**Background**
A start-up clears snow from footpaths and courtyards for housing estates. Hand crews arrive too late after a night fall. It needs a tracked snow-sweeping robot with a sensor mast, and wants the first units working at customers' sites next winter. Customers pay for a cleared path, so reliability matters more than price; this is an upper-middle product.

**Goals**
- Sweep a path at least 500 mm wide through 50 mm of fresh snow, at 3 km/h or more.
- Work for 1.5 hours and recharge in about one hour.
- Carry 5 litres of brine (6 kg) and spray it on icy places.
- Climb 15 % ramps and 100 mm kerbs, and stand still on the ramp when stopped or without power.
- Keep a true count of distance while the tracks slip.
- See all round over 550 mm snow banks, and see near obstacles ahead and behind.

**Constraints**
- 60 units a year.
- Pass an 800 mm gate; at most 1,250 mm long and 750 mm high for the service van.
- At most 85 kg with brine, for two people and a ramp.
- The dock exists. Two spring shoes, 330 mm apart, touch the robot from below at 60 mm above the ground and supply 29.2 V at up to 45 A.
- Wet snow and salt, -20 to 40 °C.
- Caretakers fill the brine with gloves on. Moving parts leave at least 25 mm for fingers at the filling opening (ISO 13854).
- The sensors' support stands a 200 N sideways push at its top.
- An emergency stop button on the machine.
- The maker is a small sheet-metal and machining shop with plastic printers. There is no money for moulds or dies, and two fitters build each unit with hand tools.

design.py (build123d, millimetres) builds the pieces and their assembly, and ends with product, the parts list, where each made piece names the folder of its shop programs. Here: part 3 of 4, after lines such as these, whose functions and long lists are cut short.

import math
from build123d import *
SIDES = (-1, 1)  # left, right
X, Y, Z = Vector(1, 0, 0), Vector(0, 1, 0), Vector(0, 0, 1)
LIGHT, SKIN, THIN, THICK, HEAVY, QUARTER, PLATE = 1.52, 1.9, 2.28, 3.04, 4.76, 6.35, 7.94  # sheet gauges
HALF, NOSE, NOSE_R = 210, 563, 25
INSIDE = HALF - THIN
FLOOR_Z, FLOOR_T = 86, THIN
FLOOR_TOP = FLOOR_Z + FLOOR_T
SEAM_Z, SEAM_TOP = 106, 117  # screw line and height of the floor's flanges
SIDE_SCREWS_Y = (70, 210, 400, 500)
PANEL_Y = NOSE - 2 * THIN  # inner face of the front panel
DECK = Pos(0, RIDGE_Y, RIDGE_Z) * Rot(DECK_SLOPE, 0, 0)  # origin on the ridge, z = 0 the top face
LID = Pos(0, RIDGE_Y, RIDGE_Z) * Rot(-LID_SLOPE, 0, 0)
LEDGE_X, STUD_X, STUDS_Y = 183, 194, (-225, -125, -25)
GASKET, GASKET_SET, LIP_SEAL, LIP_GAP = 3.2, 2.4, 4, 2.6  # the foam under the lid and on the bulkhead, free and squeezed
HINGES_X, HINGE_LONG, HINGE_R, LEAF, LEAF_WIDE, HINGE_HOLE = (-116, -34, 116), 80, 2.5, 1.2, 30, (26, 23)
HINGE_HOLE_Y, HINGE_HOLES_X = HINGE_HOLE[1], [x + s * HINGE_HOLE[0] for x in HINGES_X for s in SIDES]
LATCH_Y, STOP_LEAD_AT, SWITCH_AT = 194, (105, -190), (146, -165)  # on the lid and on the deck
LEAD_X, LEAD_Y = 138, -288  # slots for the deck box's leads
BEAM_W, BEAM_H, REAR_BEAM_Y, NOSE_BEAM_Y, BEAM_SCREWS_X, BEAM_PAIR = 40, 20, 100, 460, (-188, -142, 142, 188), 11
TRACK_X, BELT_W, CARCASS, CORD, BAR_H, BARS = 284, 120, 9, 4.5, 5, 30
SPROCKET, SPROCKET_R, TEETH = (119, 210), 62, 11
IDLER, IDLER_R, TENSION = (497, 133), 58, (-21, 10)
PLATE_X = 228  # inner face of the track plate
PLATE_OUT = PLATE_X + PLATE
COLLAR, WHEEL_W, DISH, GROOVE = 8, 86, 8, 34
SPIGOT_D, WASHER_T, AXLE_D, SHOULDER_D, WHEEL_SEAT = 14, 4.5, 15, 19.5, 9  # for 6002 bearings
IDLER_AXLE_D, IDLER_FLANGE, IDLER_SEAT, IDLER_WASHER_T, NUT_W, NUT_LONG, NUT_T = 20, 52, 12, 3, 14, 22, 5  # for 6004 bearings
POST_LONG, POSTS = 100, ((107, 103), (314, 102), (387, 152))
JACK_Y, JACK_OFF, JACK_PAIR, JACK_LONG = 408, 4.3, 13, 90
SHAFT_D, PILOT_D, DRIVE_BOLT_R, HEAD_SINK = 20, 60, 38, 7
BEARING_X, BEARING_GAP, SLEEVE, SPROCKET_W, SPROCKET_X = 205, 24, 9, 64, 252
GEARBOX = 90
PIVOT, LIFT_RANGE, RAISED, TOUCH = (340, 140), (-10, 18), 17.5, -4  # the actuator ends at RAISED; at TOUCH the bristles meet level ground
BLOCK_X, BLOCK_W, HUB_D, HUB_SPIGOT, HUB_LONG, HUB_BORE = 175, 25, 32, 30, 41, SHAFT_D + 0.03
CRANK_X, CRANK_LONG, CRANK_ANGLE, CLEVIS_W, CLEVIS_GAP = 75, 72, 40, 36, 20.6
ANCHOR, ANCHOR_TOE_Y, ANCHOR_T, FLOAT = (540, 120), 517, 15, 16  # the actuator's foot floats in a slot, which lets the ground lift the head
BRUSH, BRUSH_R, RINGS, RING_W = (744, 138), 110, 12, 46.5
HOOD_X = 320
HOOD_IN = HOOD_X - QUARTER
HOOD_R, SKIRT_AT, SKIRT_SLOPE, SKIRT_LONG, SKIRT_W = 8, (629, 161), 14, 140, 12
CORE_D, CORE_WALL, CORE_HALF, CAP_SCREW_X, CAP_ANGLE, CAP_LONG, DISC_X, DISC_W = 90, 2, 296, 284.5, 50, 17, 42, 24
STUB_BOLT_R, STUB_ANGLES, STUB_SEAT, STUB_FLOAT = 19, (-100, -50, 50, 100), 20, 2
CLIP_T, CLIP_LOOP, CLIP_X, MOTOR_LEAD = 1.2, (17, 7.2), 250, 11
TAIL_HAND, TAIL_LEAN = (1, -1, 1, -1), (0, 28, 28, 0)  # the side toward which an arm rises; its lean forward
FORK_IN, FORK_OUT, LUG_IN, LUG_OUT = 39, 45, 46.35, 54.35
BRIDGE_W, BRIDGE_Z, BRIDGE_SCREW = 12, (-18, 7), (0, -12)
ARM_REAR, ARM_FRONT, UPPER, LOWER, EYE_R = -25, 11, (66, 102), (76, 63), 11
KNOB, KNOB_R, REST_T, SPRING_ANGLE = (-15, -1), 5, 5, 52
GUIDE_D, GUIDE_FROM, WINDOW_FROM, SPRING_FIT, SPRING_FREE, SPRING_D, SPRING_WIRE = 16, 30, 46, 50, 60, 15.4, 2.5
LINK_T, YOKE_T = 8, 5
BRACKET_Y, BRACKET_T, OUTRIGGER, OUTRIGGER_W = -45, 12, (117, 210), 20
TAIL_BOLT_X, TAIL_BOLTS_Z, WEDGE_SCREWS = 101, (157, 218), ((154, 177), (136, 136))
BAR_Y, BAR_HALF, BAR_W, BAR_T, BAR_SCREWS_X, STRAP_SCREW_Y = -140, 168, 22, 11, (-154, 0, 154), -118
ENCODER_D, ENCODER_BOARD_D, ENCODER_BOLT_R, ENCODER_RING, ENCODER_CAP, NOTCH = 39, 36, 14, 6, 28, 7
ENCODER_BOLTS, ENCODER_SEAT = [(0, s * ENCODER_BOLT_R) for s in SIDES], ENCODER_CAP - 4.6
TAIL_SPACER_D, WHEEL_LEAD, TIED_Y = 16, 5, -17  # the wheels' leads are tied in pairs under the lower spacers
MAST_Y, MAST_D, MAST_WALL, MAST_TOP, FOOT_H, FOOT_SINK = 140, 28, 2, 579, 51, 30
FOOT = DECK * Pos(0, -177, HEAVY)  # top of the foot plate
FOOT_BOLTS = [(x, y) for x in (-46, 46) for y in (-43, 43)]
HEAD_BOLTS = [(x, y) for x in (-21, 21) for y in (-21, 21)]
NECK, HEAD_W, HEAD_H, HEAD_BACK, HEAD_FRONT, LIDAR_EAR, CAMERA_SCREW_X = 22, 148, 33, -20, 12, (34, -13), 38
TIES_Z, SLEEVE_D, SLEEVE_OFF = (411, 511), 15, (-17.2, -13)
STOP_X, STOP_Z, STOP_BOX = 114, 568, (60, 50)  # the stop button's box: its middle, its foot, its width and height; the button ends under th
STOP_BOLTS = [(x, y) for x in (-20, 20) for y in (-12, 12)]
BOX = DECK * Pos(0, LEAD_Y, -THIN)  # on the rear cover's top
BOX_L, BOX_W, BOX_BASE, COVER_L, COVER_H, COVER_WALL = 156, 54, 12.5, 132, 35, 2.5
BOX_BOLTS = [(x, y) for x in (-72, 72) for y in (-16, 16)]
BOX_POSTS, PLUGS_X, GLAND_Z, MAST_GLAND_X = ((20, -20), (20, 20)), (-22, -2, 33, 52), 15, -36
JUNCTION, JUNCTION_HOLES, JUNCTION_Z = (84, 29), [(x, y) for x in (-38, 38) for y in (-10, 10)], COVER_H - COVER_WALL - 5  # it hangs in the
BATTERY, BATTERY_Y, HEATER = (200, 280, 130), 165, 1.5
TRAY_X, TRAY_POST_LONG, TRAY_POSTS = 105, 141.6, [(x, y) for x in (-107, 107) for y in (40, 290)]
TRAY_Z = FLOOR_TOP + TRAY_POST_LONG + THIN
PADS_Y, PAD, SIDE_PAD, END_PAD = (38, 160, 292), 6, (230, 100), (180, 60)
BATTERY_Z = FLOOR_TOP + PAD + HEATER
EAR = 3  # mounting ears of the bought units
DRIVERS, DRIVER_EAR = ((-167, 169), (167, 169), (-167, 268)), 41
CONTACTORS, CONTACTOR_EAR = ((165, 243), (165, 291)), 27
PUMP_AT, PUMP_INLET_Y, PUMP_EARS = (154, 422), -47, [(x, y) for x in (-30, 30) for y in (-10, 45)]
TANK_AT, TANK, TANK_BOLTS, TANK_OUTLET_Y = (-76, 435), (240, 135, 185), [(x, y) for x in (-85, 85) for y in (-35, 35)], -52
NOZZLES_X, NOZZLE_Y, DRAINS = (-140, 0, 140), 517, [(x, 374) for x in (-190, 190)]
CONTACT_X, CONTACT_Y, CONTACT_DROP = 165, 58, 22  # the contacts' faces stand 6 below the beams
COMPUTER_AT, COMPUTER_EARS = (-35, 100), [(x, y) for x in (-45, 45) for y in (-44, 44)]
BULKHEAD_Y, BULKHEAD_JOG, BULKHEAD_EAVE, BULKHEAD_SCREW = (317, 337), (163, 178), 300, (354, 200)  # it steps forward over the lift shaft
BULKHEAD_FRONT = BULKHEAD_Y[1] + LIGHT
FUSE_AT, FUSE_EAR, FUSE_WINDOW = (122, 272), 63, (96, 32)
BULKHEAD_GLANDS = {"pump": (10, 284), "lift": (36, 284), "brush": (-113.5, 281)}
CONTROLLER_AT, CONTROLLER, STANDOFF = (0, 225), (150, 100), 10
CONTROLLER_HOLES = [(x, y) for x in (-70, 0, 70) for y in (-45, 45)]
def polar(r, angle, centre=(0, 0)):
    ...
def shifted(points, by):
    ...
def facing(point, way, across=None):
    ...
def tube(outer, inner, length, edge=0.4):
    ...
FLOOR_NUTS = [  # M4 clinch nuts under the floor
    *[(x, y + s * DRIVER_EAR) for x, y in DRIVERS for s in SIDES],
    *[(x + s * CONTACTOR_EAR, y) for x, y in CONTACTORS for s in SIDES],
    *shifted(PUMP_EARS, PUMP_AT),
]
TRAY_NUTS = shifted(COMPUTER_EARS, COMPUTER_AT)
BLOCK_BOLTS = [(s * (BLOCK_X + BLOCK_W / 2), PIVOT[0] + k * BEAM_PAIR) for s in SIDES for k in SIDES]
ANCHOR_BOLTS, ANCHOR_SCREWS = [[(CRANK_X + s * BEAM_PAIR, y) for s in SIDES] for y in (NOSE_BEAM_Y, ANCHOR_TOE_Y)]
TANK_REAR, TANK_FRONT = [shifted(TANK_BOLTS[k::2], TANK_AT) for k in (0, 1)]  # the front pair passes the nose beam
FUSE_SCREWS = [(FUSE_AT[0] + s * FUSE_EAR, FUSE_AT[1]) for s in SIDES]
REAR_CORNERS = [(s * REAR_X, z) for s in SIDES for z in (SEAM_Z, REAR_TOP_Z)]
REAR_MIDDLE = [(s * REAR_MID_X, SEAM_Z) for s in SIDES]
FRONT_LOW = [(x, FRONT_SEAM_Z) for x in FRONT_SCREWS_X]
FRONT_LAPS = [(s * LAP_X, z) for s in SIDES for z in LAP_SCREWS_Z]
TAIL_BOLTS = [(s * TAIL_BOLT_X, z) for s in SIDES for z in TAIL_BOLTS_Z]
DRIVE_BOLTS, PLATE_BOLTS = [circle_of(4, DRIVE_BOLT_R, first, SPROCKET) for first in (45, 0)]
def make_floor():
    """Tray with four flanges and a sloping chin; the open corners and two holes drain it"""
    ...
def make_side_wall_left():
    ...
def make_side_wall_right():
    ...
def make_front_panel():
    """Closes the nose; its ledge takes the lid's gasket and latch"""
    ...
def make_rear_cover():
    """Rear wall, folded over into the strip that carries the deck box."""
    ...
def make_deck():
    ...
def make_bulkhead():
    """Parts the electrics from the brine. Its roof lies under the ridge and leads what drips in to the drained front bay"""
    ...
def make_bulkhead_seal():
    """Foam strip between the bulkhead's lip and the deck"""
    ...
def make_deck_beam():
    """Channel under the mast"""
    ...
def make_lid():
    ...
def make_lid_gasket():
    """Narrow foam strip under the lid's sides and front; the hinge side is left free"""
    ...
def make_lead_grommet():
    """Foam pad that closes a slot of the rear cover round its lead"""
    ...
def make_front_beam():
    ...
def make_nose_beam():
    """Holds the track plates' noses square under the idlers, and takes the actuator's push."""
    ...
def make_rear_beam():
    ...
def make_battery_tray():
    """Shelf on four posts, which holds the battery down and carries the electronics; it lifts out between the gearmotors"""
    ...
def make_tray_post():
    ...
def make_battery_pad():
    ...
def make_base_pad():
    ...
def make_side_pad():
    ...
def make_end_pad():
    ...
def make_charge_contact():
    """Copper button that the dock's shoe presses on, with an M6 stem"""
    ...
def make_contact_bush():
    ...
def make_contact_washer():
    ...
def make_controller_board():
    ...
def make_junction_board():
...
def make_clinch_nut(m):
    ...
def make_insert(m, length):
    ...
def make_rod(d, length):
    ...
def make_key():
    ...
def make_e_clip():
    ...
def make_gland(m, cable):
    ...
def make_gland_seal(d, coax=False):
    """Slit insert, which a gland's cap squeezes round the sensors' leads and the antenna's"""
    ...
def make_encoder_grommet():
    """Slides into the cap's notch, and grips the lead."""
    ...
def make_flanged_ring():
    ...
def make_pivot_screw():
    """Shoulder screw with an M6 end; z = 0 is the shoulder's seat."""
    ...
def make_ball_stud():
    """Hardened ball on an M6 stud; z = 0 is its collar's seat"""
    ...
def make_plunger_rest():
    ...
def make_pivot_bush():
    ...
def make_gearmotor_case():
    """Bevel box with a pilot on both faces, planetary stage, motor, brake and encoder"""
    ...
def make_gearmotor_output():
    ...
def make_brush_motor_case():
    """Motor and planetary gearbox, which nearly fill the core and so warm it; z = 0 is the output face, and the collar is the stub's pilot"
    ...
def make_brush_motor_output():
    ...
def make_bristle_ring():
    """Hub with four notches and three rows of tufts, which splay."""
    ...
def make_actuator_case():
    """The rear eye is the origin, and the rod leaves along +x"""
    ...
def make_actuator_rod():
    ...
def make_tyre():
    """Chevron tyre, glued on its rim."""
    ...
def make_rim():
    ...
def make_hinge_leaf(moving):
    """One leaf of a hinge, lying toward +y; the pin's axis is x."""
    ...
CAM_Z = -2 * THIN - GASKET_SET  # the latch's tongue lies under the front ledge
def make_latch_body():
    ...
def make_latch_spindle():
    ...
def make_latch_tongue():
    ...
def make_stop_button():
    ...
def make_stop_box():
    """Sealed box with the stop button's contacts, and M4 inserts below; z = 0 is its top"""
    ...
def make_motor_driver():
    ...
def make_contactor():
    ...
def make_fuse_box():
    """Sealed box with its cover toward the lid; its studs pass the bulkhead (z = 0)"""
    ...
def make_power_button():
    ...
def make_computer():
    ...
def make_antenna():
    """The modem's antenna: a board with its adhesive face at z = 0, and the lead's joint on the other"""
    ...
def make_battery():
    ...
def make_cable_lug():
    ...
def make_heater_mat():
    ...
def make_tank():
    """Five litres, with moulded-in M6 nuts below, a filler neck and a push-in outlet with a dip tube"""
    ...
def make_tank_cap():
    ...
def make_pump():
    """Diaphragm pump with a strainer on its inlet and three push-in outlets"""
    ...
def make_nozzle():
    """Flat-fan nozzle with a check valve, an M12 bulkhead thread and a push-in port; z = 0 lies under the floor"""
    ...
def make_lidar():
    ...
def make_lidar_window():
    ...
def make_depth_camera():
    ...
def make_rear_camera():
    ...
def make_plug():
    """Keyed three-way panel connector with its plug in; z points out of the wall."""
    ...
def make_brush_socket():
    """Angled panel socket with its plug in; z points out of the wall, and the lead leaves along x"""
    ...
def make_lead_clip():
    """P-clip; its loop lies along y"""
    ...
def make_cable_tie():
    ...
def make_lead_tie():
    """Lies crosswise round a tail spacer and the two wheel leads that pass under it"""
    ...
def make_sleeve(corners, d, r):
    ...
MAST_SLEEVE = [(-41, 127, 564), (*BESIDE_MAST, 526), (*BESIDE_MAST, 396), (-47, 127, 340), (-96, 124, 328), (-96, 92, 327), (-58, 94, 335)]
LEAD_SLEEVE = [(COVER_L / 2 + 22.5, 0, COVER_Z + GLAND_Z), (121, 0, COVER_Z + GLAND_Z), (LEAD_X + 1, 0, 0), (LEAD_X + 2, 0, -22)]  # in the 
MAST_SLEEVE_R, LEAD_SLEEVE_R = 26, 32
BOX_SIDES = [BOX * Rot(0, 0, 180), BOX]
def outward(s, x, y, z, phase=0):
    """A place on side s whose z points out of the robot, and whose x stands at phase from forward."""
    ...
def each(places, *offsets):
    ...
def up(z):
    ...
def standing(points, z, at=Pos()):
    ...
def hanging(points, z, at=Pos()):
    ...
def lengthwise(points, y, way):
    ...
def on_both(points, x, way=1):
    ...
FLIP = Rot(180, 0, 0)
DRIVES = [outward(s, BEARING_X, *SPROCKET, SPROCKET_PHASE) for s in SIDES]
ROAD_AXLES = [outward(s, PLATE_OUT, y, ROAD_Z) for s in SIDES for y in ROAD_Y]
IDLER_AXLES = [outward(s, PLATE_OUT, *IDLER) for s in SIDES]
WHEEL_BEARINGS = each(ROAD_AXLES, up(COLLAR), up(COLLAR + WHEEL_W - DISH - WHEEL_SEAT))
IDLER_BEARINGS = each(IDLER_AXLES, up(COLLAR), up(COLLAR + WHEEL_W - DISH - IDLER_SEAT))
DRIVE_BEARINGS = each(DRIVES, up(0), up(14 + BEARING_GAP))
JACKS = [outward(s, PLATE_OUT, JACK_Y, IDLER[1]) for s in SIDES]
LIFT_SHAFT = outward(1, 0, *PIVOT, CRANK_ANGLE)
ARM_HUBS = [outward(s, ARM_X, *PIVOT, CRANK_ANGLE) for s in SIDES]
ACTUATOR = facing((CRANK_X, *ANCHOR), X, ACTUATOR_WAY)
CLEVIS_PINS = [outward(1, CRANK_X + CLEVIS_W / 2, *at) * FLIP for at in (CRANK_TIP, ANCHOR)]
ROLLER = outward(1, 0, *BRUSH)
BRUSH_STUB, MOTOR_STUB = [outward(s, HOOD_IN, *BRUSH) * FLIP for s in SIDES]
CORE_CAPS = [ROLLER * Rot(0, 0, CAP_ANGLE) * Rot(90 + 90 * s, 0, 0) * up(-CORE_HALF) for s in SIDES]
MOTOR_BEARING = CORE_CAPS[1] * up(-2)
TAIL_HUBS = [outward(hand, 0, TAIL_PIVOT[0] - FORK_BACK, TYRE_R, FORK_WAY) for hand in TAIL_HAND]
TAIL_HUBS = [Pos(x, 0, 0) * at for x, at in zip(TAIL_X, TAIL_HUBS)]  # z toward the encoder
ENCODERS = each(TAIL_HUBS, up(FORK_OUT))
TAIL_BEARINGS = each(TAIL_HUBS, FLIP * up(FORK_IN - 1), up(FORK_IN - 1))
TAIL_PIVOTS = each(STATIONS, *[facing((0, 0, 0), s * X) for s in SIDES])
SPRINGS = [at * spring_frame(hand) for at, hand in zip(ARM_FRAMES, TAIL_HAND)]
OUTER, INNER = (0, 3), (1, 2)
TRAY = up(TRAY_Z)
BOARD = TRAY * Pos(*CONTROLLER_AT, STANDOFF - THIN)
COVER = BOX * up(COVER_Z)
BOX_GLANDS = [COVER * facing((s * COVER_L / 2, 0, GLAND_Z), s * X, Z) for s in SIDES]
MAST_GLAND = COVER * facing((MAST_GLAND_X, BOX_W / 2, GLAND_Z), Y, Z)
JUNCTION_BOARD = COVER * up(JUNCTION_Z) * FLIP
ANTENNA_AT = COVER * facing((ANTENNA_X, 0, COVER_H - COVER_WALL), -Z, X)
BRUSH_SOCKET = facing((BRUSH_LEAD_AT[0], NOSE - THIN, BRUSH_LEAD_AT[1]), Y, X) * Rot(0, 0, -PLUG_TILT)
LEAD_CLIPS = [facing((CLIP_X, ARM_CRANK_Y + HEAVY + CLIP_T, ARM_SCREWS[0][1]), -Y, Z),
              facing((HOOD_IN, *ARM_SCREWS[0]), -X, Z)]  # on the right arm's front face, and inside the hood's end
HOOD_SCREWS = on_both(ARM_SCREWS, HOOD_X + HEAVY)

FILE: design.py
FUSE_BOX, POWER_BUTTON = facing((FUSE_AT[0], BULKHEAD_FRONT, FUSE_AT[1]), Y, X), DECK * Pos(*SWITCH_AT)
STOP_GLAND = DECK * Pos(*STOP_LEAD_AT)
PUMP_GLAND, LIFT_GLAND, BRUSH_GLAND = [facing((x, BULKHEAD_FRONT, z), Y, Z) for x, z in BULKHEAD_GLANDS.values()]
CONTACTS = [Pos(s * CONTACT_X, CONTACT_Y, FLOOR_Z) for s in SIDES]
LUGS_AT = [at * up(FLOOR_T + 9) * Rot(0, 0, -90 - 45 * s) for at, s in zip(CONTACTS, SIDES)]
NOZZLES = [Pos(x, NOZZLE_Y, FLOOR_Z) for x in NOZZLES_X]


def eye(station, hole, y):
    """The place on an arm's eye at depth y, with z to the rear and x toward the lower eye."""
    hand = TAIL_HAND[station]
    return ARM_FRAMES[station] * facing((hand * hole[0], y, hole[1]), -Y, (hand * (LOWER[0] - UPPER[0]), 0, LOWER[1] - UPPER[1]))


AT = {
    # Body
    "Floor": [Pos()], "Side wall left": [Pos()], "Side wall right": [Pos()], "Front panel": [Pos()], "Rear cover": [Pos()],
    "Deck": [DECK], "Deck beam": [FOOT * up(-HEAVY - THIN)], "Lid": [LID], "Lid gasket": [LID * up(-THIN)],
    "Front beam": [Pos(0, PIVOT[0], FLOOR_Z)], "Rear beam": [Pos(0, REAR_BEAM_Y, FLOOR_Z)], "Nose beam": [Pos(0, NOSE_BEAM_Y, FLOOR_Z)],
    "Bulkhead": [Pos()], "Bulkhead seal": [DECK * up(-THIN - LIP_GAP)],
    "Bulkhead nut": [*on_both([BULKHEAD_SCREW], INSIDE - LIGHT, -1), *lengthwise(FUSE_SCREWS, BULKHEAD_Y[1], -1)],
    "Bulkhead screw, thread lock": on_both([BULKHEAD_SCREW], HALF),
    "Fuse box": [FUSE_BOX], "Fuse box screw": lengthwise(FUSE_SCREWS, BULKHEAD_FRONT + EAR, 1),
    "Power button": [POWER_BUTTON], "Power button nut": [POWER_BUTTON * up(-THIN) * FLIP],
    "Bulkhead gland": [PUMP_GLAND, LIFT_GLAND], "Bulkhead gland nut": each([PUMP_GLAND, LIFT_GLAND], up(-LIGHT) * FLIP),
    "Brush gland": [BRUSH_GLAND], "Brush gland nut": [BRUSH_GLAND * up(-LIGHT) * FLIP],
    "Floor screw, thread lock": standing([(x, REAR_BEAM_Y) for x in BEAM_SCREWS_X], FLOOR_TOP),
    "Floor nut": hanging(FLOOR_NUTS, FLOOR_Z),
    "Seam nut": [*on_both([(y, SEAM_Z) for y in SIDE_SCREWS_Y], INSIDE - FLOOR_T, -1), *lengthwise(REAR_MIDDLE, THICK + FLOOR_T, 1),
                 *lengthwise(FRONT_LOW, PANEL_Y - FLOOR_T, -1)],
    "Wall nut": lengthwise(REAR_CORNERS, THICK + THIN, 1),
    "Panel nut": lengthwise(FRONT_LAPS, PANEL_Y, -1),
    "Side screw, thread lock": on_both([(y, SEAM_Z) for y in SIDE_SCREWS_Y], HALF),
    "Front screw, thread lock": [*lengthwise(FRONT_LOW, NOSE - THIN, 1), *lengthwise(FRONT_LAPS, NOSE, 1)],
    "Rear screw, thread lock": lengthwise(REAR_MIDDLE + REAR_CORNERS, 0, -1),
    "Deck stud": hanging([(s * STUD_X, y) for s in SIDES for y in STUDS_Y], 0, DECK),
    "Deck nut": hanging([(s * STUD_X, y) for s in SIDES for y in STUDS_Y], -2 * THIN, DECK),
    "Hinge fixed leaf": [DECK * Pos(x, 0, 0) * Rot(0, 0, 180) for x in HINGES_X], "Hinge moving leaf": [LID * Pos(x, 0, 0) for x in HINGES_X],
    "Hinge nut": [*hanging([(x, -HINGE_HOLE_Y) for x in HINGE_HOLES_X], -THIN, DECK),
                  *hanging([(x, HINGE_HOLE_Y) for x in HINGE_HOLES_X], -THIN, LID)],

    "Hinge screw, thread lock": [*standing([(x, -HINGE_HOLE_Y) for x in HINGE_HOLES_X], LEAF, DECK),
                                 *standing([(x, HINGE_HOLE_Y) for x in HINGE_HOLES_X], LEAF, LID)],
    "Latch body": [LID * Pos(0, LATCH_Y)], "Latch spindle": [LID * Pos(0, LATCH_Y)], "Latch tongue": [LID * Pos(0, LATCH_Y)],
    "Latch nut": hanging([(0, LATCH_Y)], -THIN, LID), "Latch washer": hanging([(0, LATCH_Y)], CAM_Z - 3, LID),
    "Latch screw, thread lock": hanging([(0, LATCH_Y)], CAM_Z - 3.8, LID),
    "Stop gland": [STOP_GLAND], "Stop gland nut": [STOP_GLAND * up(-THIN) * FLIP],
    # Supply, electronics and brine
    "Base pad": [Pos(0, BATTERY_Y + 4, FLOOR_TOP)], "Heater mat": [Pos(0, BATTERY_Y, FLOOR_TOP + PAD)], "Battery": [Pos(0, BATTERY_Y, BATTERY_Z)],
    "Side pad": [outward(s, BATTERY[0] / 2, BATTERY_Y, BATTERY_Z + 52) for s in SIDES],
    "End pad": [facing((0, BATTERY_Y + s * BATTERY[1] / 2, BATTERY_Z + 58), s * Y, X) for s in SIDES],
    "Battery tray": [Pos()], "Battery pad": [Pos(0, y, TRAY_Z - THIN) for y in PADS_Y],
    "Tray post": standing(TRAY_POSTS, FLOOR_TOP), "Tray screw, thread lock": standing(TRAY_POSTS, TRAY_Z), "Tray nut": hanging(TRAY_NUTS, -THIN, TRAY),
    "Motor driver": [Pos(x, y, FLOOR_TOP) * Rot(0, 0, 180 * (x > 0)) for x, y in DRIVERS],
    "Contactor": standing(CONTACTORS, FLOOR_TOP), "Brine pump": standing([PUMP_AT], FLOOR_TOP),
    "Unit screw, thread lock": standing(FLOOR_NUTS, FLOOR_TOP + EAR),
    "Computer": standing([COMPUTER_AT], TRAY_Z), "Shelf screw": standing(TRAY_NUTS, TRAY_Z + EAR),
    "Controller board": [BOARD], "Board standoff": standing(CONTROLLER_HOLES, -STANDOFF, BOARD), "Board screw": standing(CONTROLLER_HOLES, 1.6, BOARD),
    "Charge contact": each(CONTACTS, up(-CONTACT_DROP)), "Contact bush": CONTACTS, "Contact washer": each(CONTACTS, up(FLOOR_T)),
    "Contact nut": each(CONTACTS, up(FLOOR_T + 6)), "Contact lug": LUGS_AT, "Lug nut": each(CONTACTS, up(FLOOR_T + 10.5)),
    "Brine tank": standing([TANK_AT], FLOOR_TOP), "Tank cap": standing([(TANK_AT[0] + 40, TANK_AT[1])], FLOOR_TOP + TANK[2] + 16),
    "Underside screw, thread lock": hanging([*TANK_REAR, *TRAY_POSTS, *ANCHOR_SCREWS], FLOOR_Z), "Tank screw, thread lock": hanging(TANK_FRONT, FLOOR_Z - BEAM_H),
    "Nozzle": NOZZLES, "Nozzle nut": each(NOZZLES, up(FLOOR_T)),
    # Tracks
    "Track belt": [Pos(s * TRACK_X, 0, 0) for s in SIDES],
    "Track plate": [Pos(x, 0, 0) for x in (-PLATE_OUT, PLATE_X)],
    "Track cover": [Pos(x, 0, 0) for x in (-PLATE_OUT - POST_LONG - SKIN, PLATE_OUT + POST_LONG)],
    "Beam screw": on_both(BEAM_BOLTS, PLATE_OUT),
    "Cover post": on_both(POSTS, PLATE_OUT), "Post screw": on_both(POSTS, PLATE_X, -1),
    "Cover screw, thread lock": on_both(POSTS, PLATE_OUT + POST_LONG + SKIN),
    "Wheel axle": ROAD_AXLES, "Road wheel": each(ROAD_AXLES, up(COLLAR)), "Idler": each(IDLER_AXLES, up(COLLAR)),
    "Wheel bearing inner ring": WHEEL_BEARINGS, "Wheel bearing outer ring": WHEEL_BEARINGS,
    "Hub washer": each(ROAD_AXLES, up(AXLE_END)), "Hub screw": each(ROAD_AXLES, up(AXLE_END + WASHER_T)),
    "Axle root washer": each(ROAD_AXLES, up(-PLATE - WASHER_T)), "Axle bolt": each(ROAD_AXLES, up(-PLATE - WASHER_T) * FLIP),
    "Idler axle": IDLER_AXLES, "Idler bearing inner ring": IDLER_BEARINGS, "Idler bearing outer ring": IDLER_BEARINGS, "Idler nut": each(IDLER_AXLES, up(-PLATE)),
    "Idler washer": each(IDLER_AXLES, up(AXLE_END)), "Idler bolt": each(IDLER_AXLES, up(AXLE_END + IDLER_WASHER_T)),
    "Jack block": JACKS, "Jack block screw": each(JACKS, *[Pos(0, k * JACK_PAIR, 12) for k in SIDES]),
    "Jack screw": each(JACKS, facing((IDLER[0] - JACK_Y - IDLER_FLANGE / 2 - JACK_LONG, 0, JACK_OFF), -X, Y)),
    "Jack nut": each(JACKS, facing((-7, 0, JACK_OFF), -X, Y)),
    "Gearmotor case": [Pos(s * (INSIDE - GEARBOX / 2), *SPROCKET) for s in SIDES],
    "Gearmotor output": each(DRIVES, up(INSIDE - GEARBOX / 2 - BEARING_X)),
    "Cartridge": [outward(s, HALF, *SPROCKET) for s in SIDES], "Cartridge screw": on_both(DRIVE_BOLTS, PLATE_X - HEAD_SINK),
    "Plate screw": on_both(PLATE_BOLTS, PLATE_OUT),
    "Drive shaft": DRIVES, "Drive key": each(DRIVES, *map(up, DRIVE_KEYS)),
    "Drive bearing inner ring": DRIVE_BEARINGS, "Drive bearing outer ring": DRIVE_BEARINGS,
    "Bearing spacer": each(DRIVES, up(14)), "Seal sleeve": each(DRIVES, up(HUB_FROM - SLEEVE)), "Shaft seal": each(DRIVES, up(HUB_FROM - SLEEVE)),
    "Sprocket": each(DRIVES, up(SPROCKET_X - BEARING_X)),
    "Sprocket washer": each(DRIVES, up(HUB_TO + WASHER_T) * FLIP), "Sprocket screw, thread lock": each(DRIVES, up(HUB_TO + WASHER_T)),
    # Lift
    "Lift shaft": [LIFT_SHAFT], "Lift key": each([LIFT_SHAFT], *map(up, LIFT_KEYS)), "Crank": [LIFT_SHAFT * up(CRANK_X)],
    "Crank set screw, thread lock": [LIFT_SHAFT * facing((-SHAFT_D / 2 - 8, 0, CRANK_X), -X)],
    "Lift block": [outward(1, x, *PIVOT) for x in (-BLOCK_X - BLOCK_W, BLOCK_X)], "Lift bush": [outward(s, BLOCK_X, *PIVOT) for s in SIDES],
    "Block screw": hanging(BLOCK_BOLTS, FLOOR_Z - BEAM_H),
    "Anchor": [outward(1, CRANK_X, *ANCHOR)], "Actuator case": [ACTUATOR], "Actuator rod": [ACTUATOR * Pos(ACTUATOR_LONG, 0, 0)],
    "Anchor screw, thread lock": hanging(ANCHOR_BOLTS, FLOOR_Z - BEAM_H),
    "Clevis pin": CLEVIS_PINS, "Clevis clip": each(CLEVIS_PINS, up(CLEVIS_W + 0.35)),
    "Lift arm left": [Pos()], "Lift arm right": [Pos()], "Arm hub": ARM_HUBS,
    "Arm washer": each(ARM_HUBS, up(HUB_LONG + WASHER_T) * FLIP), "Arm end screw, thread lock": each(ARM_HUBS, up(HUB_LONG + WASHER_T)),
    "Hood screw, thread lock": [*HOOD_SCREWS[:2], HOOD_SCREWS[3]], "Clip screw": [LEAD_CLIPS[0] * up(CLIP_T + HEAVY), HOOD_SCREWS[2]],
    "Clip nut": [LEAD_CLIPS[0] * FLIP, LEAD_CLIPS[1] * up(CLIP_T)],
    "Lead clip": LEAD_CLIPS, "Brush socket": [BRUSH_SOCKET], "Socket nut": [BRUSH_SOCKET * up(-THIN) * FLIP],
    # Brush
    "Hood": [Pos()], "Hood end left": [Pos(-HOOD_IN, 0, 0)], "Hood end right": [Pos(HOOD_IN, 0, 0)],
    "Hood skirt": [Pos(s * (HOOD_X + SKIRT_W / 2), *SKIRT_AT) * Rot(SKIRT_SLOPE, 0, 0) for s in SIDES],
    "Brush core": [ROLLER], "Core key": [ROLLER * Rot(0, 0, angle) * Pos(CORE_D / 2, 0, 0) for angle in (0, 180)],
    "Core cap": CORE_CAPS[:1], "Motor cap": CORE_CAPS[1:],
    "Core screw, thread lock": [ROLLER * facing((*polar(CORE_D / 2, angle), z), (*polar(1, angle), 0)) for z, angle in CORE_SCREWS],
    "Bristle ring": [ROLLER * up((k - (RINGS - 1) / 2) * RING_W) for k in range(RINGS)],
    "Drive disc": [ROLLER * up(DISC_X)], "Disc washer": [ROLLER * up(DISC_X - WASHER_T)], "Disc screw, thread lock": [ROLLER * up(DISC_X - WASHER_T) * FLIP],
    "Brush motor case": [ROLLER * up(DISC_X + DISC_W + 1)], "Brush motor output": [ROLLER * up(DISC_X + DISC_W)],
    "Brush stub": [BRUSH_STUB], "Motor stub": [MOTOR_STUB], "Stub screw": on_both(STUB_BOLTS, HOOD_X),
    "Motor screw, thread lock": hanging(MOTOR_BOLTS, HEAD_SINK, MOTOR_STUB),
    "Brush bearing inner ring": [BRUSH_STUB * up(STUB_SEAT)], "Brush bearing outer ring": [BRUSH_STUB * up(STUB_SEAT)],
    "Motor bearing inner ring": [MOTOR_BEARING], "Motor bearing outer ring": [MOTOR_BEARING],
    # Tail
    "Tail bracket": [facing((0, BRACKET_Y, 0), -Y, X)], "Tail spacer": lengthwise(TAIL_BOLTS, 0, -1),
    "Lead tie": [facing((s * TAIL_BOLT_X, TIED_Y, TAIL_BOLTS_Z[0]), s * X + Y, s * Y - X) for s in SIDES],
    "Tail stiffener": [Pos(s * TAIL_BOLT_X, THICK, 0) for s in SIDES], "Tail bolt": lengthwise(TAIL_BOLTS, THICK + 10, 1),
    "Outrigger": [Pos(s * OUTRIGGER[0], 0, OUTRIGGER[1]) for s in SIDES],
    "Tail stay": lengthwise([(s * OUTER_EYES[1][0], OUTER_EYES[1][1]) for s in SIDES], BRACKET_Y, -1),
    "Bracket screw": lengthwise([(s * x, z) for s in SIDES for x, z in (OUTRIGGER, OUTER_EYES[1])], BRACKET_Y + BRACKET_T, 1),
    "Wedge left": [Pos()], "Wedge right": [Pos()],
    "Wedge screw": lengthwise([(s * x, z) for s in SIDES for x, z in WEDGE_SCREWS], BRACKET_Y + BRACKET_T, 1),
    "Tail arm A": ARM_FRAMES[0::2], "Tail arm B": ARM_FRAMES[1::2],
    "Arm spacer": [eye(k, UPPER, ARM_FRONT - 6.05) for k in range(4)],
    "Upper link": [facing((s * OUTRIGGER[0], OUTER_REAR - LINK_T * (s < 0), OUTRIGGER[1]), -s * Y, s * X) for s in SIDES],
    "Link washer": lengthwise([(s * OUTRIGGER[0], OUTRIGGER[1]) for s in SIDES], OUTER_REAR - LINK_T, -1),
    "Link screw": lengthwise([(s * OUTRIGGER[0], OUTRIGGER[1]) for s in SIDES], OUTER_REAR - LINK_T - 1.6, -1),
    "Yoke": [eye(k, UPPER, ARM_REAR - LINK_T * (k in OUTER)) for k in range(4)],
    "Outer arm screw": [eye(k, hole, ARM_REAR - LINK_T - YOKE_T) for k in OUTER for hole in (UPPER, LOWER)],
    "Outer arm nut": [eye(k, UPPER, ARM_FRONT) * FLIP for k in OUTER],
    "Inner arm screw": [eye(k, hole, ARM_REAR - YOKE_T) for k in INNER for hole in (UPPER, LOWER)],
    "Outer cheek left": STATIONS[::3], "Outer cheek right": STATIONS[::3], "Inner cheek left": STATIONS[1:3], "Inner cheek right": STATIONS[1:3],
    "Fork bridge": ARM_FRAMES, "Cheek screw, thread lock": each(ARM_FRAMES, *on_both([BRIDGE_SCREW], FORK_OUT)),
    "Ball stud": each(ARM_FRAMES, facing((0, -BRIDGE_W / 2, KNOB[1]), -Y, X)),
    "Pivot screw": each(TAIL_PIVOTS, up(FORK_IN)), "Pivot bush": each(TAIL_PIVOTS, up(LUG_IN)),
    "Plunger rest": each(SPRINGS, up(KNOB_R)), "Plunger": each(SPRINGS, up(KNOB_R + REST_T)), "Tail spring": each(SPRINGS, up(WINDOW_FROM)),
    "Tail axle": TAIL_HUBS, "Tail rim": TAIL_HUBS, "Tail tyre": [Pos(at.position) * Rot(0, 90, 0) for at in TAIL_HUBS],
    "Tail bearing inner ring": TAIL_BEARINGS, "Tail bearing outer ring": TAIL_BEARINGS,
    "Axle washer": each(TAIL_HUBS, up(-TAIL_BEARING_OUT - END_PLAY) * FLIP),
    "Axle screw, thread lock": each(TAIL_HUBS, up(-TAIL_BEARING_OUT - END_PLAY - AXLE_WASHER_T) * FLIP),
    "Encoder magnet": each(TAIL_HUBS, up(MAGNET_Z)), "Encoder ring": ENCODERS,
    "Encoder board": each(ENCODERS, up(ENCODER_RING - 0.8)), "Encoder cap": each(ENCODERS, up(ENCODER_RING + 0.2)),
    "Encoder grommet": each(ENCODERS, up(ENCODER_RING + 0.2)),
    "Encoder screw": each(ENCODERS, *standing(ENCODER_BOLTS, ENCODER_RING + 0.2 + ENCODER_SEAT)),
    "Bar strap": [Pos(0, BAR_Y, STRAP_Z)], "Strap screw, thread lock": standing([(s * OUTRIGGER[0], STRAP_SCREW_Y) for s in SIDES], STRAP_Z + HEAVY),
    "Cross bar": [Pos(0, BAR_Y, STRAP_Z + HEAVY)],
    "Bar screw": standing([(x, BAR_Y) for x in BAR_SCREWS_X], STRAP_Z + HEAVY + BAR_T), "Bar nut": hanging([(x, BAR_Y) for x in BAR_SCREWS_X], STRAP_Z),
    # Mast, sensor head, deck box
    "Foot plate": [FOOT], "Mast foot": [FOOT], "Mast tube": [Pos(0, MAST_Y, MAST_FOOT_Z)], "Mast plate": [HEAD],
    "Stop bracket": [Pos(0, MAST_Y, STOP_Z - PLATE)],
    "Stop box": [Pos(STOP_X, MAST_Y, STOP_Z + STOP_BOX[1])], "Stop button": [Pos(STOP_X, MAST_Y, STOP_Z + STOP_BOX[1])],
    "Stop box screw, thread lock": hanging(shifted(STOP_BOLTS, (STOP_X, MAST_Y)), STOP_Z - PLATE),
    "Foot screw": standing(FOOT_BOLTS, 0, FOOT), "Foot nut": hanging(FOOT_BOLTS, -HEAVY - 2 * THIN, FOOT),
    "Sensor head": [HEAD], "Head insert": hanging(HEAD_BOLTS, THICK, HEAD), "Head screw": hanging(HEAD_BOLTS, 0, HEAD),
    "Lidar base": [HEAD * up(HEAD_TOP)], "Lidar window": [HEAD * up(HEAD_TOP + 18)],
    "Lidar insert": standing([(s * LIDAR_EAR[0], LIDAR_EAR[1]) for s in SIDES], HEAD_TOP, HEAD),
    "Lidar screw": standing([(s * LIDAR_EAR[0], LIDAR_EAR[1]) for s in SIDES], HEAD_TOP + 2, HEAD),
    "Depth camera": [HEAD * Pos(0, HEAD_FRONT - 20, EYE_Z - 0.3)], "Camera screw": hanging([(s * CAMERA_SCREW_X, HEAD_FRONT - 10) for s in SIDES], NECK, HEAD),
    "Rear camera": [HEAD * Pos(0, -23, EYE_Z)], "Cable tie": [Pos(0, MAST_Y, z) for z in TIES_Z],
    "Box base": [BOX], "Box gasket": [BOX * up(BOX_BASE)], "Box cover": [COVER],
    "Box nut": hanging(BOX_BOLTS, -THICK, BOX), "Box screw": standing(BOX_BOLTS, BOX_BASE, BOX),
    "Box insert": standing(BOX_POSTS, COVER_H - COVER_WALL, COVER), "Cover insert": standing(JUNCTION_HOLES, 0, JUNCTION_BOARD),
    "Junction board": [JUNCTION_BOARD], "Junction screw": standing(JUNCTION_HOLES, 1.6, JUNCTION_BOARD),
    "Thumb screw": standing(BOX_POSTS, COVER_H, COVER),
    "Encoder plug": [COVER * facing((x, -BOX_W / 2, 12), -Y, X) for x in PLUGS_X],
    "Small gland": BOX_GLANDS, "Small gland nut": each(BOX_GLANDS, up(-COVER_WALL) * FLIP),
    "Mast sleeve": [Pos()], "Lead sleeve": BOX_SIDES, "Lead grommet": each(BOX_SIDES, Pos(LEAD_X + 1, 0, -THICK)),
    "Large gland": [MAST_GLAND], "Large gland nut": [MAST_GLAND * up(-COVER_WALL) * FLIP],
    "Small gland seal": BOX_GLANDS[:1], "Large gland seal": [MAST_GLAND], "Antenna": [ANTENNA_AT],
}


def placed(name, piece):
    return [at * piece for at in AT[name]]


def copies(*names):
    return [f"{name}-{k + 1}" for name in names for k in range(len(AT[name]))]


def share(k, count, *names):
    """The k-th of count equal shares of the copies of these pieces."""
    return [copy for name in names for n in [len(AT[name]) // count] for copy in copies(name)[k * n : (k + 1) * n]]


def joined(name, hosts, how="press"):
    """Joins the copies of a piece to its hosts in turn, equally many to each."""
    return [[copy, host, how] for k, host in enumerate(hosts) for copy in share(k, len(hosts), name)]


def place_of(copy):
    name, _, number = copy.rpartition("-")
    return AT[name][int(number) - 1]


def put(things, way=None, travel=60):
    return {"put": things, **({"from": list(way), "travel": travel} if way else {})}


def axially(things, travel=30, sense=1):
    """Steps for copies that come in along their own z, those of one direction together."""
    steps = {}
    for copy in things:
        steps.setdefault(tuple(round(sense * v, 5) + 0.0 for v in Plane(place_of(copy)).z_dir), []).append(copy)
    return [put(batch, way, travel) for way, batch in steps.items()]


def group(name, first, *steps, way=None, travel=300):
    """Builds a group on the bench, and brings it in if a way is given."""
    flat = [step for item in steps for step in (item if isinstance(item, list) else [item])]
    return [{"group": name, "steps": [put([first]), *flat]}, *([put(["@" + name], way, travel)] if way else [])]


def hinge(name, on, at, axis=X, **more):
    return {"name": name, "type": "hinge", "on": on, "moves": name, "at": list(at), "axis": list(axis), **more}


def point(at, x=0, y=0, z=0):
    return [round(v, 2) for v in (at * Pos(x, y, z)).position]


if __name__ == "__main__":
    assembly = Compound(children=[
        *placed("Floor", make_floor()),  # Floor
        *placed("Side wall left", make_side_wall_left()),  # Side wall left
        *placed("Side wall right", make_side_wall_right()),  # Side wall right
        *placed("Front panel", make_front_panel()),  # Front panel
        *placed("Rear cover", make_rear_cover()),  # Rear cover
        *placed("Deck", make_deck()),  # Deck
        *placed("Deck beam", make_deck_beam()),  # Deck beam
        *placed("Lid", make_lid()),  # Lid
        *placed("Lid gasket", make_lid_gasket()),  # Lid gasket
        *placed("Front beam", make_front_beam()),  # Front beam
        *placed("Rear beam", make_rear_beam()),  # Rear beam
        *placed("Nose beam", make_nose_beam()),  # Nose beam
        *placed("Bulkhead", make_bulkhead()),  # Bulkhead
        *placed("Bulkhead seal", make_bulkhead_seal()),  # Bulkhead seal
        *placed("Bulkhead nut", make_clinch_nut(4)),  # Bulkhead nut
        *placed("Bulkhead screw, thread lock", make_screw(4, 8)),  # Bulkhead screw, thread lock
        *placed("Fuse box", make_fuse_box()),  # Fuse box
        *placed("Fuse box screw", make_screw(4, 8)),  # Fuse box screw
        *placed("Power button", make_power_button()),  # Power button
        *placed("Power button nut", make_nut(16, 19, 3)),  # Power button nut
        *placed("Bulkhead gland", make_gland(12, 6)),  # Bulkhead gland
        *placed("Bulkhead gland nut", make_nut(12, 18, 6)),  # Bulkhead gland nut
        *placed("Brush gland", make_gland(20, MOTOR_LEAD)),  # Brush gland
        *placed("Brush gland nut", make_nut(20, 24, 6)),  # Brush gland nut
        *placed("Floor screw, thread lock", make_screw(6, 16)),  # Floor screw, thread lock
        *placed("Floor nut", make_clinch_nut(4)),  # Floor nut
        *placed("Seam nut", make_clinch_nut(5)),  # Seam nut
        *placed("Wall nut", make_clinch_nut(5)),  # Wall nut
        *placed("Panel nut", make_clinch_nut(5)),  # Panel nut
        *placed("Side screw, thread lock", make_screw(5, 10)),  # Side screw, thread lock
        *placed("Front screw, thread lock", make_screw(5, 10)),  # Front screw, thread lock
        *placed("Rear screw, thread lock", make_screw(5, 10)),  # Rear screw, thread lock
        *placed("Deck stud", make_rod(4, 12)),  # Deck stud
        *placed("Deck nut", make_nut(4, 7, 5)),  # Deck nut
        *placed("Hinge fixed leaf", make_hinge_leaf(False)),  # Hinge fixed leaf
        *placed("Hinge moving leaf", make_hinge_leaf(True)),  # Hinge moving leaf
        *placed("Hinge nut", make_clinch_nut(4)),  # Hinge nut
        *placed("Hinge screw, thread lock", make_screw(4, 8)),  # Hinge screw, thread lock
        *placed("Latch body", make_latch_body()),  # Latch body
        *placed("Latch spindle", make_latch_spindle()),  # Latch spindle
        *placed("Latch tongue", make_latch_tongue()),  # Latch tongue
        *placed("Latch nut", make_nut(19, 22, 3.5)),  # Latch nut
        *placed("Latch washer", tube(9, 4.3, 0.8, 0)),  # Latch washer
        *placed("Latch screw, thread lock", make_screw(4, 8)),  # Latch screw, thread lock
        *placed("Stop button", make_stop_button()),  # Stop button
        *placed("Stop box", make_stop_box()),  # Stop box
        *placed("Stop box screw, thread lock", make_screw(4, 16)),  # Stop box screw, thread lock
        *placed("Stop bracket", make_stop_bracket()),  # Stop bracket
        *placed("Stop gland", make_gland(12, 4)),  # Stop gland
        *placed("Stop gland nut", make_nut(12, 18, 6)),  # Stop gland nut
        *placed("Heater mat", make_heater_mat()),  # Heater mat
        *placed("Battery", make_battery()),  # Battery
        *placed("Battery tray", make_battery_tray()),  # Battery tray
        *placed("Battery pad", make_battery_pad()),  # Battery pad
        *placed("Base pad", make_base_pad()),  # Base pad
        *placed("Side pad", make_side_pad()),  # Side pad
        *placed("End pad", make_end_pad()),  # End pad
        *placed("Tray post", make_tray_post()),  # Tray post
        *placed("Tray screw, thread lock", make_screw(6, 12)),  # Tray screw, thread lock
        *placed("Tray nut", make_clinch_nut(4)),  # Tray nut
        *placed("Motor driver", make_motor_driver()),  # Motor driver
        *placed("Contactor", make_contactor()),  # Contactor
        *placed("Brine pump", make_pump()),  # Brine pump
        *placed("Unit screw, thread lock", make_screw(4, 10)),  # Unit screw, thread lock
        *placed("Computer", make_computer()),  # Computer
        *placed("Shelf screw", make_screw(4, 8)),  # Shelf screw
        *placed("Controller board", make_controller_board()),  # Controller board
        *placed("Board standoff", tube(4.2, 3, STANDOFF, 0)),  # Board standoff
        *placed("Board screw", make_screw(3, 6)),  # Board screw
        *placed("Charge contact", make_charge_contact()),  # Charge contact
        *placed("Contact bush", make_contact_bush()),  # Contact bush
        *placed("Contact washer", make_contact_washer()),  # Contact washer
        *placed("Contact nut", make_nut(6, 10, 3)),  # Contact nut
        *placed("Contact lug", make_cable_lug()),  # Contact lug
        *placed("Lug nut", make_nut(6, 10, 7)),  # Lug nut
        *placed("Brine tank", make_tank()),  # Brine tank
        *placed("Tank cap", make_tank_cap()),  # Tank cap
        *placed("Underside screw, thread lock", make_screw(6, 12)),  # Underside screw, thread lock
        *placed("Tank screw, thread lock", make_screw(6, 30)),  # Tank screw, thread lock
        *placed("Nozzle", make_nozzle()),  # Nozzle
        *placed("Nozzle nut", make_nut(12, 18, 6)),  # Nozzle nut
        *placed("Track belt", make_belt()),  # Track belt
        *placed("Track plate", make_track_plate()),  # Track plate
        *placed("Track cover", make_track_cover()),  # Track cover
        *placed("Beam screw", make_screw(8, 20)),  # Beam screw
        *placed("Cover post", make_cover_post()),  # Cover post
        *placed("Post screw", make_screw(6, 20)),  # Post screw
        *placed("Cover screw, thread lock", make_screw(6, 12)),  # Cover screw, thread lock
        *placed("Wheel axle", make_wheel_axle()),  # Wheel axle
        *placed("Road wheel", make_road_wheel()),  # Road wheel
        *placed("Idler", make_idler()),  # Idler
        *placed("Wheel bearing inner ring", tube(20.4, AXLE_D, WHEEL_SEAT, 0)),  # Wheel bearing inner ring
        *placed("Wheel bearing outer ring", tube(32, 20.5, WHEEL_SEAT, 0.3)),  # Wheel bearing outer ring
        *placed("Hub washer", make_hub_washer()),  # Hub washer
        *placed("Hub screw", make_screw(6, 16)),  # Hub screw
        *placed("Axle root washer", make_hub_washer()),  # Axle root washer
        *placed("Axle bolt", make_screw(6, 20, "hex")),  # Axle bolt
        *placed("Idler axle", make_idler_axle()),  # Idler axle
        *placed("Idler bearing inner ring", tube(26.6, IDLER_AXLE_D, IDLER_SEAT, 0)),  # Idler bearing inner ring
        *placed("Idler bearing outer ring", tube(42, 26.7, IDLER_SEAT, 0.3)),  # Idler bearing outer ring
        *placed("Idler nut", make_idler_nut()),  # Idler nut
        *placed("Idler washer", make_idler_washer()),  # Idler washer
        *placed("Idler bolt", make_screw(10, 100, "cap")),  # Idler bolt
        *placed("Jack block", make_jack_block()),  # Jack block
        *placed("Jack block screw", make_screw(5, 20)),  # Jack block screw
        *placed("Jack screw", make_screw(6, JACK_LONG, "hex")),  # Jack screw
        *placed("Jack nut", make_nut(6, 10, 5.2)),  # Jack nut
        *placed("Gearmotor case", make_gearmotor_case()),  # Gearmotor case
        *placed("Gearmotor output", make_gearmotor_output()),  # Gearmotor output
        *placed("Cartridge", make_cartridge()),  # Cartridge
        *placed("Cartridge screw", make_screw(6, 25, "cap")),  # Cartridge screw
        *placed("Plate screw", make_screw(6, 20, "cap")),  # Plate screw
        *placed("Drive shaft", make_drive_shaft()),  # Drive shaft
        *placed("Drive key", make_key()),  # Drive key
        *placed("Drive bearing inner ring", tube(28.6, 20, 14, 0)),  # Drive bearing inner ring
        *placed("Drive bearing outer ring", tube(47, 28.7, 14, 0.3)),  # Drive bearing outer ring
        *placed("Bearing spacer", make_bearing_spacer()),  # Bearing spacer
        *placed("Seal sleeve", make_seal_sleeve()),  # Seal sleeve
        *placed("Shaft seal", tube(47, 30, 7, 0.5)),  # Shaft seal
        *placed("Sprocket", make_sprocket()),  # Sprocket
        *placed("Sprocket washer", make_hub_washer()),  # Sprocket washer
        *placed("Sprocket screw, thread lock", make_screw(6, 16)),  # Sprocket screw, thread lock

        *placed("Lift shaft", make_lift_shaft()),  # Lift shaft
        *placed("Lift key", make_key()),  # Lift key
        *placed("Crank", make_crank()),  # Crank
        *placed("Crank set screw, thread lock", make_screw(6, 8, "none")),  # Crank set screw, thread lock
        *placed("Lift block", make_lift_block()),  # Lift block
        *placed("Lift bush", make_lift_bush()),  # Lift bush
        *placed("Block screw", make_screw(6, 35)),  # Block screw
        *placed("Anchor", make_anchor()),  # Anchor
        *placed("Anchor screw, thread lock", make_screw(6, 35)),  # Anchor screw, thread lock
        *placed("Actuator case", make_actuator_case()),  # Actuator case
        *placed("Actuator rod", make_actuator_rod()),  # Actuator rod
        *placed("Clevis pin", make_clevis_pin()),  # Clevis pin
        *placed("Clevis clip", make_e_clip()),  # Clevis clip
        *placed("Lift arm left", make_lift_arm_left()),  # Lift arm left
        *placed("Lift arm right", make_lift_arm_right()),  # Lift arm right
        *placed("Arm hub", make_arm_hub()),  # Arm hub
        *placed("Arm washer", make_hub_washer()),  # Arm washer
        *placed("Arm end screw, thread lock", make_screw(6, 16)),  # Arm end screw, thread lock
        *placed("Hood screw, thread lock", make_screw(6, 12)),  # Hood screw, thread lock
        *placed("Lead clip", make_lead_clip()),  # Lead clip
        *placed("Clip screw", make_screw(6, 20)),  # Clip screw
        *placed("Clip nut", make_nut(6, 10, 7)),  # Clip nut
        *placed("Brush socket", make_brush_socket()),  # Brush socket
        *placed("Socket nut", make_nut(25, 30, 4)),  # Socket nut
        *placed("Hood", make_hood()),  # Hood
        *placed("Hood end left", make_hood_end_left()),  # Hood end left
        *placed("Hood end right", make_hood_end_right()),  # Hood end right
        *placed("Hood skirt", make_hood_skirt()),  # Hood skirt
        *placed("Brush core", make_brush_core()),  # Brush core
        *placed("Core key", make_core_key()),  # Core key
        *placed("Core cap", make_core_cap()),  # Core cap
        *placed("Motor cap", make_motor_cap()),  # Motor cap
        *placed("Core screw, thread lock", make_screw(6, 12)),  # Core screw, thread lock
        *placed("Bristle ring", make_bristle_ring()),  # Bristle ring
        *placed("Drive disc", make_drive_disc()),  # Drive disc
        *placed("Disc washer", make_hub_washer()),  # Disc washer
        *placed("Disc screw, thread lock", make_screw(6, 16)),  # Disc screw, thread lock
        *placed("Brush motor case", make_brush_motor_case()),  # Brush motor case
        *placed("Brush motor output", make_brush_motor_output()),  # Brush motor output
        *placed("Brush stub", make_brush_stub()),  # Brush stub
        *placed("Motor stub", make_motor_stub()),  # Motor stub
        *placed("Motor screw, thread lock", make_screw(5, 40, "cap")),  # Motor screw, thread lock
        *placed("Stub screw", make_screw(5, 16, "sunk")),  # Stub screw
        *placed("Brush bearing inner ring", tube(32, 25, 12, 0)),  # Brush bearing inner ring
        *placed("Brush bearing outer ring", tube(47, 32.1, 12, 0.3)),  # Brush bearing outer ring
        *placed("Motor bearing inner ring", tube(54, 50, 7, 0)),  # Motor bearing inner ring
        *placed("Motor bearing outer ring", tube(65, 54.1, 7, 0.3)),  # Motor bearing outer ring
        *placed("Tail bracket", make_tail_bracket()),  # Tail bracket
        *placed("Tail spacer", make_tail_spacer()),  # Tail spacer
        *placed("Tail stiffener", make_tail_stiffener()),  # Tail stiffener
        *placed("Tail bolt", make_screw(8, 55)),  # Tail bolt
        *placed("Outrigger", make_outrigger()),  # Outrigger
        *placed("Tail stay", make_tail_stay()),  # Tail stay
        *placed("Bracket screw", make_screw(8, 25)),  # Bracket screw
        *placed("Wedge left", make_wedge_left()),  # Wedge left
        *placed("Wedge right", make_wedge_right()),  # Wedge right
        *placed("Wedge screw", make_screw(6, 20)),  # Wedge screw
        *placed("Tail arm A", make_tail_arm_a()),  # Tail arm A
        *placed("Tail arm B", make_tail_arm_b()),  # Tail arm B
        *placed("Arm spacer", make_arm_spacer()),  # Arm spacer
        *placed("Upper link", make_upper_link()),  # Upper link
        *placed("Link washer", tube(16, 8.4, 1.6, 0)),  # Link washer
        *placed("Link screw", make_screw(8, 25)),  # Link screw
        *placed("Yoke", make_yoke()),  # Yoke
        *placed("Outer arm screw", make_screw(8, 60)),  # Outer arm screw
        *placed("Outer arm nut", make_nut(8, 13, 9.2)),  # Outer arm nut
        *placed("Inner arm screw", make_screw(8, 55)),  # Inner arm screw
        *placed("Outer cheek left", make_outer_cheek_left()),  # Outer cheek left
        *placed("Outer cheek right", make_outer_cheek_right()),  # Outer cheek right
        *placed("Inner cheek left", make_inner_cheek_left()),  # Inner cheek left
        *placed("Inner cheek right", make_inner_cheek_right()),  # Inner cheek right
        *placed("Fork bridge", make_fork_bridge()),  # Fork bridge
        *placed("Cheek screw, thread lock", make_screw(5, 16, "sunk")),  # Cheek screw, thread lock
        *placed("Ball stud", make_ball_stud()),  # Ball stud
        *placed("Pivot screw", make_pivot_screw()),  # Pivot screw
        *placed("Pivot bush", make_pivot_bush()),  # Pivot bush
        *placed("Plunger", make_plunger()),  # Plunger
        *placed("Plunger rest", make_plunger_rest()),  # Plunger rest
        *placed("Tail spring", make_tail_spring()),  # Tail spring
        *placed("Tail axle", make_tail_axle()),  # Tail axle
        *placed("Tail rim", make_rim()),  # Tail rim
        *placed("Tail tyre", make_tyre()),  # Tail tyre
        *placed("Tail bearing inner ring", tube(12.9, 10, 5, 0)),  # Tail bearing inner ring
        *placed("Tail bearing outer ring", make_flanged_ring()),  # Tail bearing outer ring
        *placed("Axle washer", make_axle_washer()),  # Axle washer
        *placed("Axle screw, thread lock", make_screw(5, 16)),  # Axle screw, thread lock
        *placed("Encoder magnet", make_rod(6, 3)),  # Encoder magnet
        *placed("Encoder ring", make_encoder_ring()),  # Encoder ring
        *placed("Encoder board", make_encoder_board()),  # Encoder board
        *placed("Encoder cap", make_encoder_cap()),  # Encoder cap
        *placed("Encoder grommet", make_encoder_grommet()),  # Encoder grommet
        *placed("Encoder screw", make_screw(3, 35, "cap")),  # Encoder screw
        *placed("Bar strap", make_bar_strap()),  # Bar strap
        *placed("Strap screw, thread lock", make_screw(5, 16)),  # Strap screw, thread lock
        *placed("Cross bar", make_cross_bar()),  # Cross bar
        *placed("Bar screw", make_screw(6, 25)),  # Bar screw
        *placed("Bar nut", make_nut(6, 10, 7)),  # Bar nut
        *placed("Foot plate", make_foot_plate()),  # Foot plate
        *placed("Mast foot", make_mast_foot()),  # Mast foot
        *placed("Mast tube", make_mast_tube()),  # Mast tube
        *placed("Mast plate", make_mast_plate()),  # Mast plate
        *placed("Foot screw", make_screw(5, 12)),  # Foot screw
        *placed("Foot nut", make_clinch_nut(5)),  # Foot nut
        *placed("Sensor head", make_sensor_head()),  # Sensor head
        *placed("Head insert", make_insert(4, 6)),  # Head insert
        *placed("Head screw", make_screw(4, 10)),  # Head screw
        *placed("Lidar base", make_lidar()),  # Lidar base
        *placed("Lidar window", make_lidar_window()),  # Lidar window
        *placed("Lidar insert", make_insert(3, 4)),  # Lidar insert
        *placed("Lidar screw", make_screw(3, 6)),  # Lidar screw
        *placed("Depth camera", make_depth_camera()),  # Depth camera
        *placed("Camera screw", make_screw(3, 8)),  # Camera screw
        *placed("Rear camera", make_rear_camera()),  # Rear camera
        *placed("Cable tie", make_cable_tie()),  # Cable tie
        *placed("Lead tie", make_lead_tie()),  # Lead tie
        *placed("Box base", make_box_base()),  # Box base
        *placed("Box gasket", make_box_gasket()),  # Box gasket
        *placed("Box cover", make_box_cover()),  # Box cover
        *placed("Box nut", make_clinch_nut(4)),  # Box nut
        *placed("Box screw", make_screw(4, 20, "cap")),  # Box screw
        *placed("Box insert", make_insert(3, 4)),  # Box insert
        *placed("Cover insert", make_insert(3, 4)),  # Cover insert
        *placed("Junction board", make_junction_board()),  # Junction board
        *placed("Junction screw", make_screw(3, 6)),  # Junction screw
        *placed("Thumb screw", make_screw(3, 8, "knurled")),  # Thumb screw
        *placed("Encoder plug", make_plug()),  # Encoder plug
        *placed("Small gland", make_gland(12, 7)),  # Small gland
        *placed("Small gland nut", make_nut(12, 18, 6)),  # Small gland nut
        *placed("Mast sleeve", make_sleeve(MAST_SLEEVE, SLEEVE_D, MAST_SLEEVE_R)),  # Mast sleeve
        *placed("Lead sleeve", make_sleeve(LEAD_SLEEVE, 12, LEAD_SLEEVE_R)),  # Lead sleeve
        *placed("Lead grommet", make_lead_grommet()),  # Lead grommet
        *placed("Large gland", make_gland(16, 10)),  # Large gland
        *placed("Large gland nut", make_nut(16, 24, 8)),  # Large gland nut
        *placed("Small gland seal", make_gland_seal(7, coax=True)),  # Small gland seal
        *placed("Large gland seal", make_gland_seal(10)),  # Large gland seal
        *placed("Antenna", make_antenna()),  # Antenna
    ])

    AL5052, AL6061, INOX, POM = "aluminium 5052-H32", "aluminium 6061-T6", "stainless steel 304", "acetal (POM)"
    RED, BLACK, GREY, HOOD_GREY, BARE, STEEL = "#861722 paint", "#232326 paint", "#46464b paint", "#3a3c44 paint", "aluminium", "stainless steel"
    RED_DYE, BLACK_DYE = "#861722 anodised aluminium", "#232326 anodised aluminium"
    PLASTIC, CARBON, RUBBER = "#2c2c2f plastic", "#303034 plastic", "#353537 rubber"
    MADE = {  # material, finish, and the folder where it isn't the name
        "Floor": (AL5052, RED), "Side wall left": (AL5052, RED), "Side wall right": (AL5052, RED), "Front panel": (AL5052, RED), "Rear cover": (AL5052, RED),
        "Deck": (AL5052, RED), "Deck beam": (AL5052, BARE), "Lid": (AL5052, RED), "Lid gasket": ("foam", "black rubber"), "Front beam": (AL6061, BLACK_DYE),
        "Rear beam": (AL6061, BLACK_DYE), "Battery tray": (AL5052, BARE), "Battery pad": ("foam", "black rubber"), "Charge contact": ("copper", "nickel"),
        "Contact bush": (POM, PLASTIC), "Contact washer": (POM, PLASTIC), "Controller board": ("FR4", "green plastic"), "Track plate": (AL6061, BLACK_DYE),
        "Track cover": (AL5052, GREY), "Cover post": (AL6061, BLACK_DYE), "Wheel axle": (INOX, STEEL), "Road wheel": (POM, PLASTIC), "Idler": (POM, PLASTIC),
        "Hub washer": (AL6061, BLACK_DYE), "Axle root washer": (AL6061, BLACK_DYE, "Hub washer"), "Sprocket washer": (AL6061, BLACK_DYE, "Hub washer"),
        "Arm washer": (AL6061, BLACK_DYE, "Hub washer"), "Disc washer": (AL6061, BLACK_DYE, "Hub washer"),
        "Jack block": (AL6061, BARE), "Cartridge": (AL6061, BLACK_DYE),
        "Drive shaft": (INOX, STEEL), "Bearing spacer": (INOX, STEEL), "Seal sleeve": (INOX, STEEL),
        "Sprocket": (AL6061, BLACK_DYE), "Lift shaft": (AL6061, BARE),
        "Crank": (AL6061, BARE), "Lift block": (AL6061, BARE), "Lift bush": (POM, PLASTIC), "Anchor": (AL6061, BARE), "Clevis pin": (INOX, STEEL),
        "Bulkhead": (AL5052, BLACK_DYE), "Nose beam": (AL6061, BLACK_DYE), "Tray post": (AL6061, BARE),
        **{name: ("foam", "black rubber") for name in ("Bulkhead seal", "Base pad", "Side pad", "End pad")},
        "Idler axle": (INOX, STEEL), "Idler nut": (INOX, STEEL), "Idler washer": (INOX, STEEL), "Arm hub": (INOX, STEEL),
        "Motor cap": (AL6061, BARE), "Motor stub": (AL6061, BARE),
        "Lift arm left": (INOX, STEEL), "Lift arm right": (INOX, STEEL), "Hood": (AL5052, HOOD_GREY), "Hood end left": (AL6061, HOOD_GREY),
        "Hood end right": (AL6061, HOOD_GREY), "Hood skirt": (AL5052, HOOD_GREY), "Brush core": (AL6061, BARE),
        "Core key": (AL6061, BARE), "Core cap": (AL6061, BARE),
        "Drive disc": (AL6061, BARE), "Brush stub": (AL6061, BARE), "Tail bracket": (AL6061, RED_DYE),
        "Tail spacer": (AL6061, RED_DYE), "Tail stiffener": (AL6061, BARE),
        "Outrigger": (AL6061, RED_DYE), "Tail stay": (AL6061, BLACK_DYE), "Wedge left": (AL6061, RED_DYE),
        "Wedge right": (AL6061, RED_DYE), "Tail arm A": (AL6061, RED_DYE),
        "Tail arm B": (AL6061, RED_DYE), "Arm spacer": (AL6061, BARE), "Upper link": ("phenolic laminate", CARBON), "Yoke": (AL6061, RED_DYE),
        **{f"{kind} cheek {hand}": ("phenolic laminate", CARBON) for kind in ("Outer", "Inner") for hand in ("left", "right")}, "Fork bridge": (AL6061, BLACK_DYE),
        "Plunger": (POM, PLASTIC), "Tail spring": (INOX, STEEL), "Tail axle": (INOX, STEEL), "Axle washer": (INOX, STEEL), "Encoder ring": (AL6061, BARE),
        "Encoder board": ("FR4", "green plastic"), "Encoder cap": ("ASA", PLASTIC), "Bar strap": (AL6061, RED_DYE), "Cross bar": (POM, "#d9712b plastic"),
        "Foot plate": (AL6061, RED), "Mast foot": (AL6061, RED), "Mast tube": (AL6061, RED), "Mast plate": (AL6061, RED), "Stop bracket": (AL6061, RED), "Sensor head": ("ASA", PLASTIC),
        "Box base": ("ASA", PLASTIC), "Box cover": ("ASA", PLASTIC), "Junction board": ("FR4", "green plastic"),
        "Box gasket": ("foam", "black rubber"), "Lead grommet": ("foam", "black rubber"),
    }
    STANDARD = {
        "Floor screw, thread lock": "ISO7380 M6x16", "Floor nut": "CLINCH M4", "Seam nut": "CLINCH M5", "Wall nut": "CLINCH M5", "Panel nut": "CLINCH M5",
        "Side screw, thread lock": "ISO7380 M5x10", "Front screw, thread lock": "ISO7380 M5x10", "Rear screw, thread lock": "ISO7380 M5x10",
        "Deck stud": "STUD M4x12", "Deck nut": "ISO10511 M4",
        "Latch washer": "ISO7089 M4", "Latch screw, thread lock": "ISO7380 M4x8", "Hinge nut": "CLINCH M4", "Hinge screw, thread lock": "ISO7380 M4x8",
        "Tray screw, thread lock": "ISO7380 M6x12", "Tray nut": "CLINCH M4", "Unit screw, thread lock": "ISO7380 M4x10",
        "Shelf screw": "ISO7380 M4x8", "Board standoff": "STANDOFF M3x10", "Board screw": "ISO7380 M3x6", "Contact nut": "ISO4035 M6", "Lug nut": "ISO7040 M6",
        "Tank screw, thread lock": "ISO7380 M6x30", "Anchor screw, thread lock": "ISO7380 M6x35",
        "Bulkhead nut": "CLINCH M4", "Bulkhead screw, thread lock": "ISO7380 M4x8", "Fuse box screw": "ISO7380 M4x8",
        "Bulkhead gland": "GLAND M12", "Bulkhead gland nut": "ISO4035 M12x1.5",
        "Idler bolt": "ISO4762 M10x100", "Plate screw": "ISO4762 M6x20", "Clip screw": "ISO7380 M6x20", "Clip nut": "ISO7040 M6",
        "Motor screw, thread lock": "ISO4762 M5x40", "Cheek screw, thread lock": "ISO10642 M5x16", "Cover insert": "INSERT M3x4",
        "Underside screw, thread lock": "ISO7380 M6x12", "Nozzle nut": "ISO4035 M12x1.5", "Beam screw": "ISO7380 M8x20", "Post screw": "ISO7380 M6x20",
        "Cover screw, thread lock": "ISO7380 M6x12", "Hub screw": "ISO7380 M6x16",
        "Axle bolt": "ISO4017 M6x20", "Jack block screw": "ISO7380 M5x20", "Jack screw": "ISO4017 M6x90", "Jack nut": "ISO4032 M6",
        "Cartridge screw": "ISO4762 M6x25", "Drive bearing inner ring": "BEARING 6204", "Drive bearing outer ring": "BEARING 6204",  # sealed, 2RS
        "Sprocket screw, thread lock": "ISO7380 M6x16", "Crank set screw, thread lock": "ISO4026 M6x8",
        "Block screw": "ISO7380 M6x35", "Clevis clip": "DIN6799 6",
        "Arm end screw, thread lock": "ISO7380 M6x16", "Hood screw, thread lock": "ISO7380 M6x12", "Core screw, thread lock": "ISO7380 M6x12",
        "Disc screw, thread lock": "ISO7380 M6x16", "Stub screw": "ISO10642 M5x16",
        "Tail bolt": "ISO7380 M8x55", "Bracket screw": "ISO7380 M8x25",
        "Wedge screw": "ISO7380 M6x20", "Link washer": "ISO7089 M8", "Link screw": "ISO7380 M8x25",
        "Outer arm screw": "ISO7380 M8x60", "Outer arm nut": "ISO7040 M8",
        "Inner arm screw": "ISO7380 M8x55",
        "Axle screw, thread lock": "ISO7380 M5x16", "Encoder screw": "ISO4762 M3x35",
        "Strap screw, thread lock": "ISO7380 M5x16", "Bar screw": "ISO7380 M6x25", "Bar nut": "ISO7040 M6",
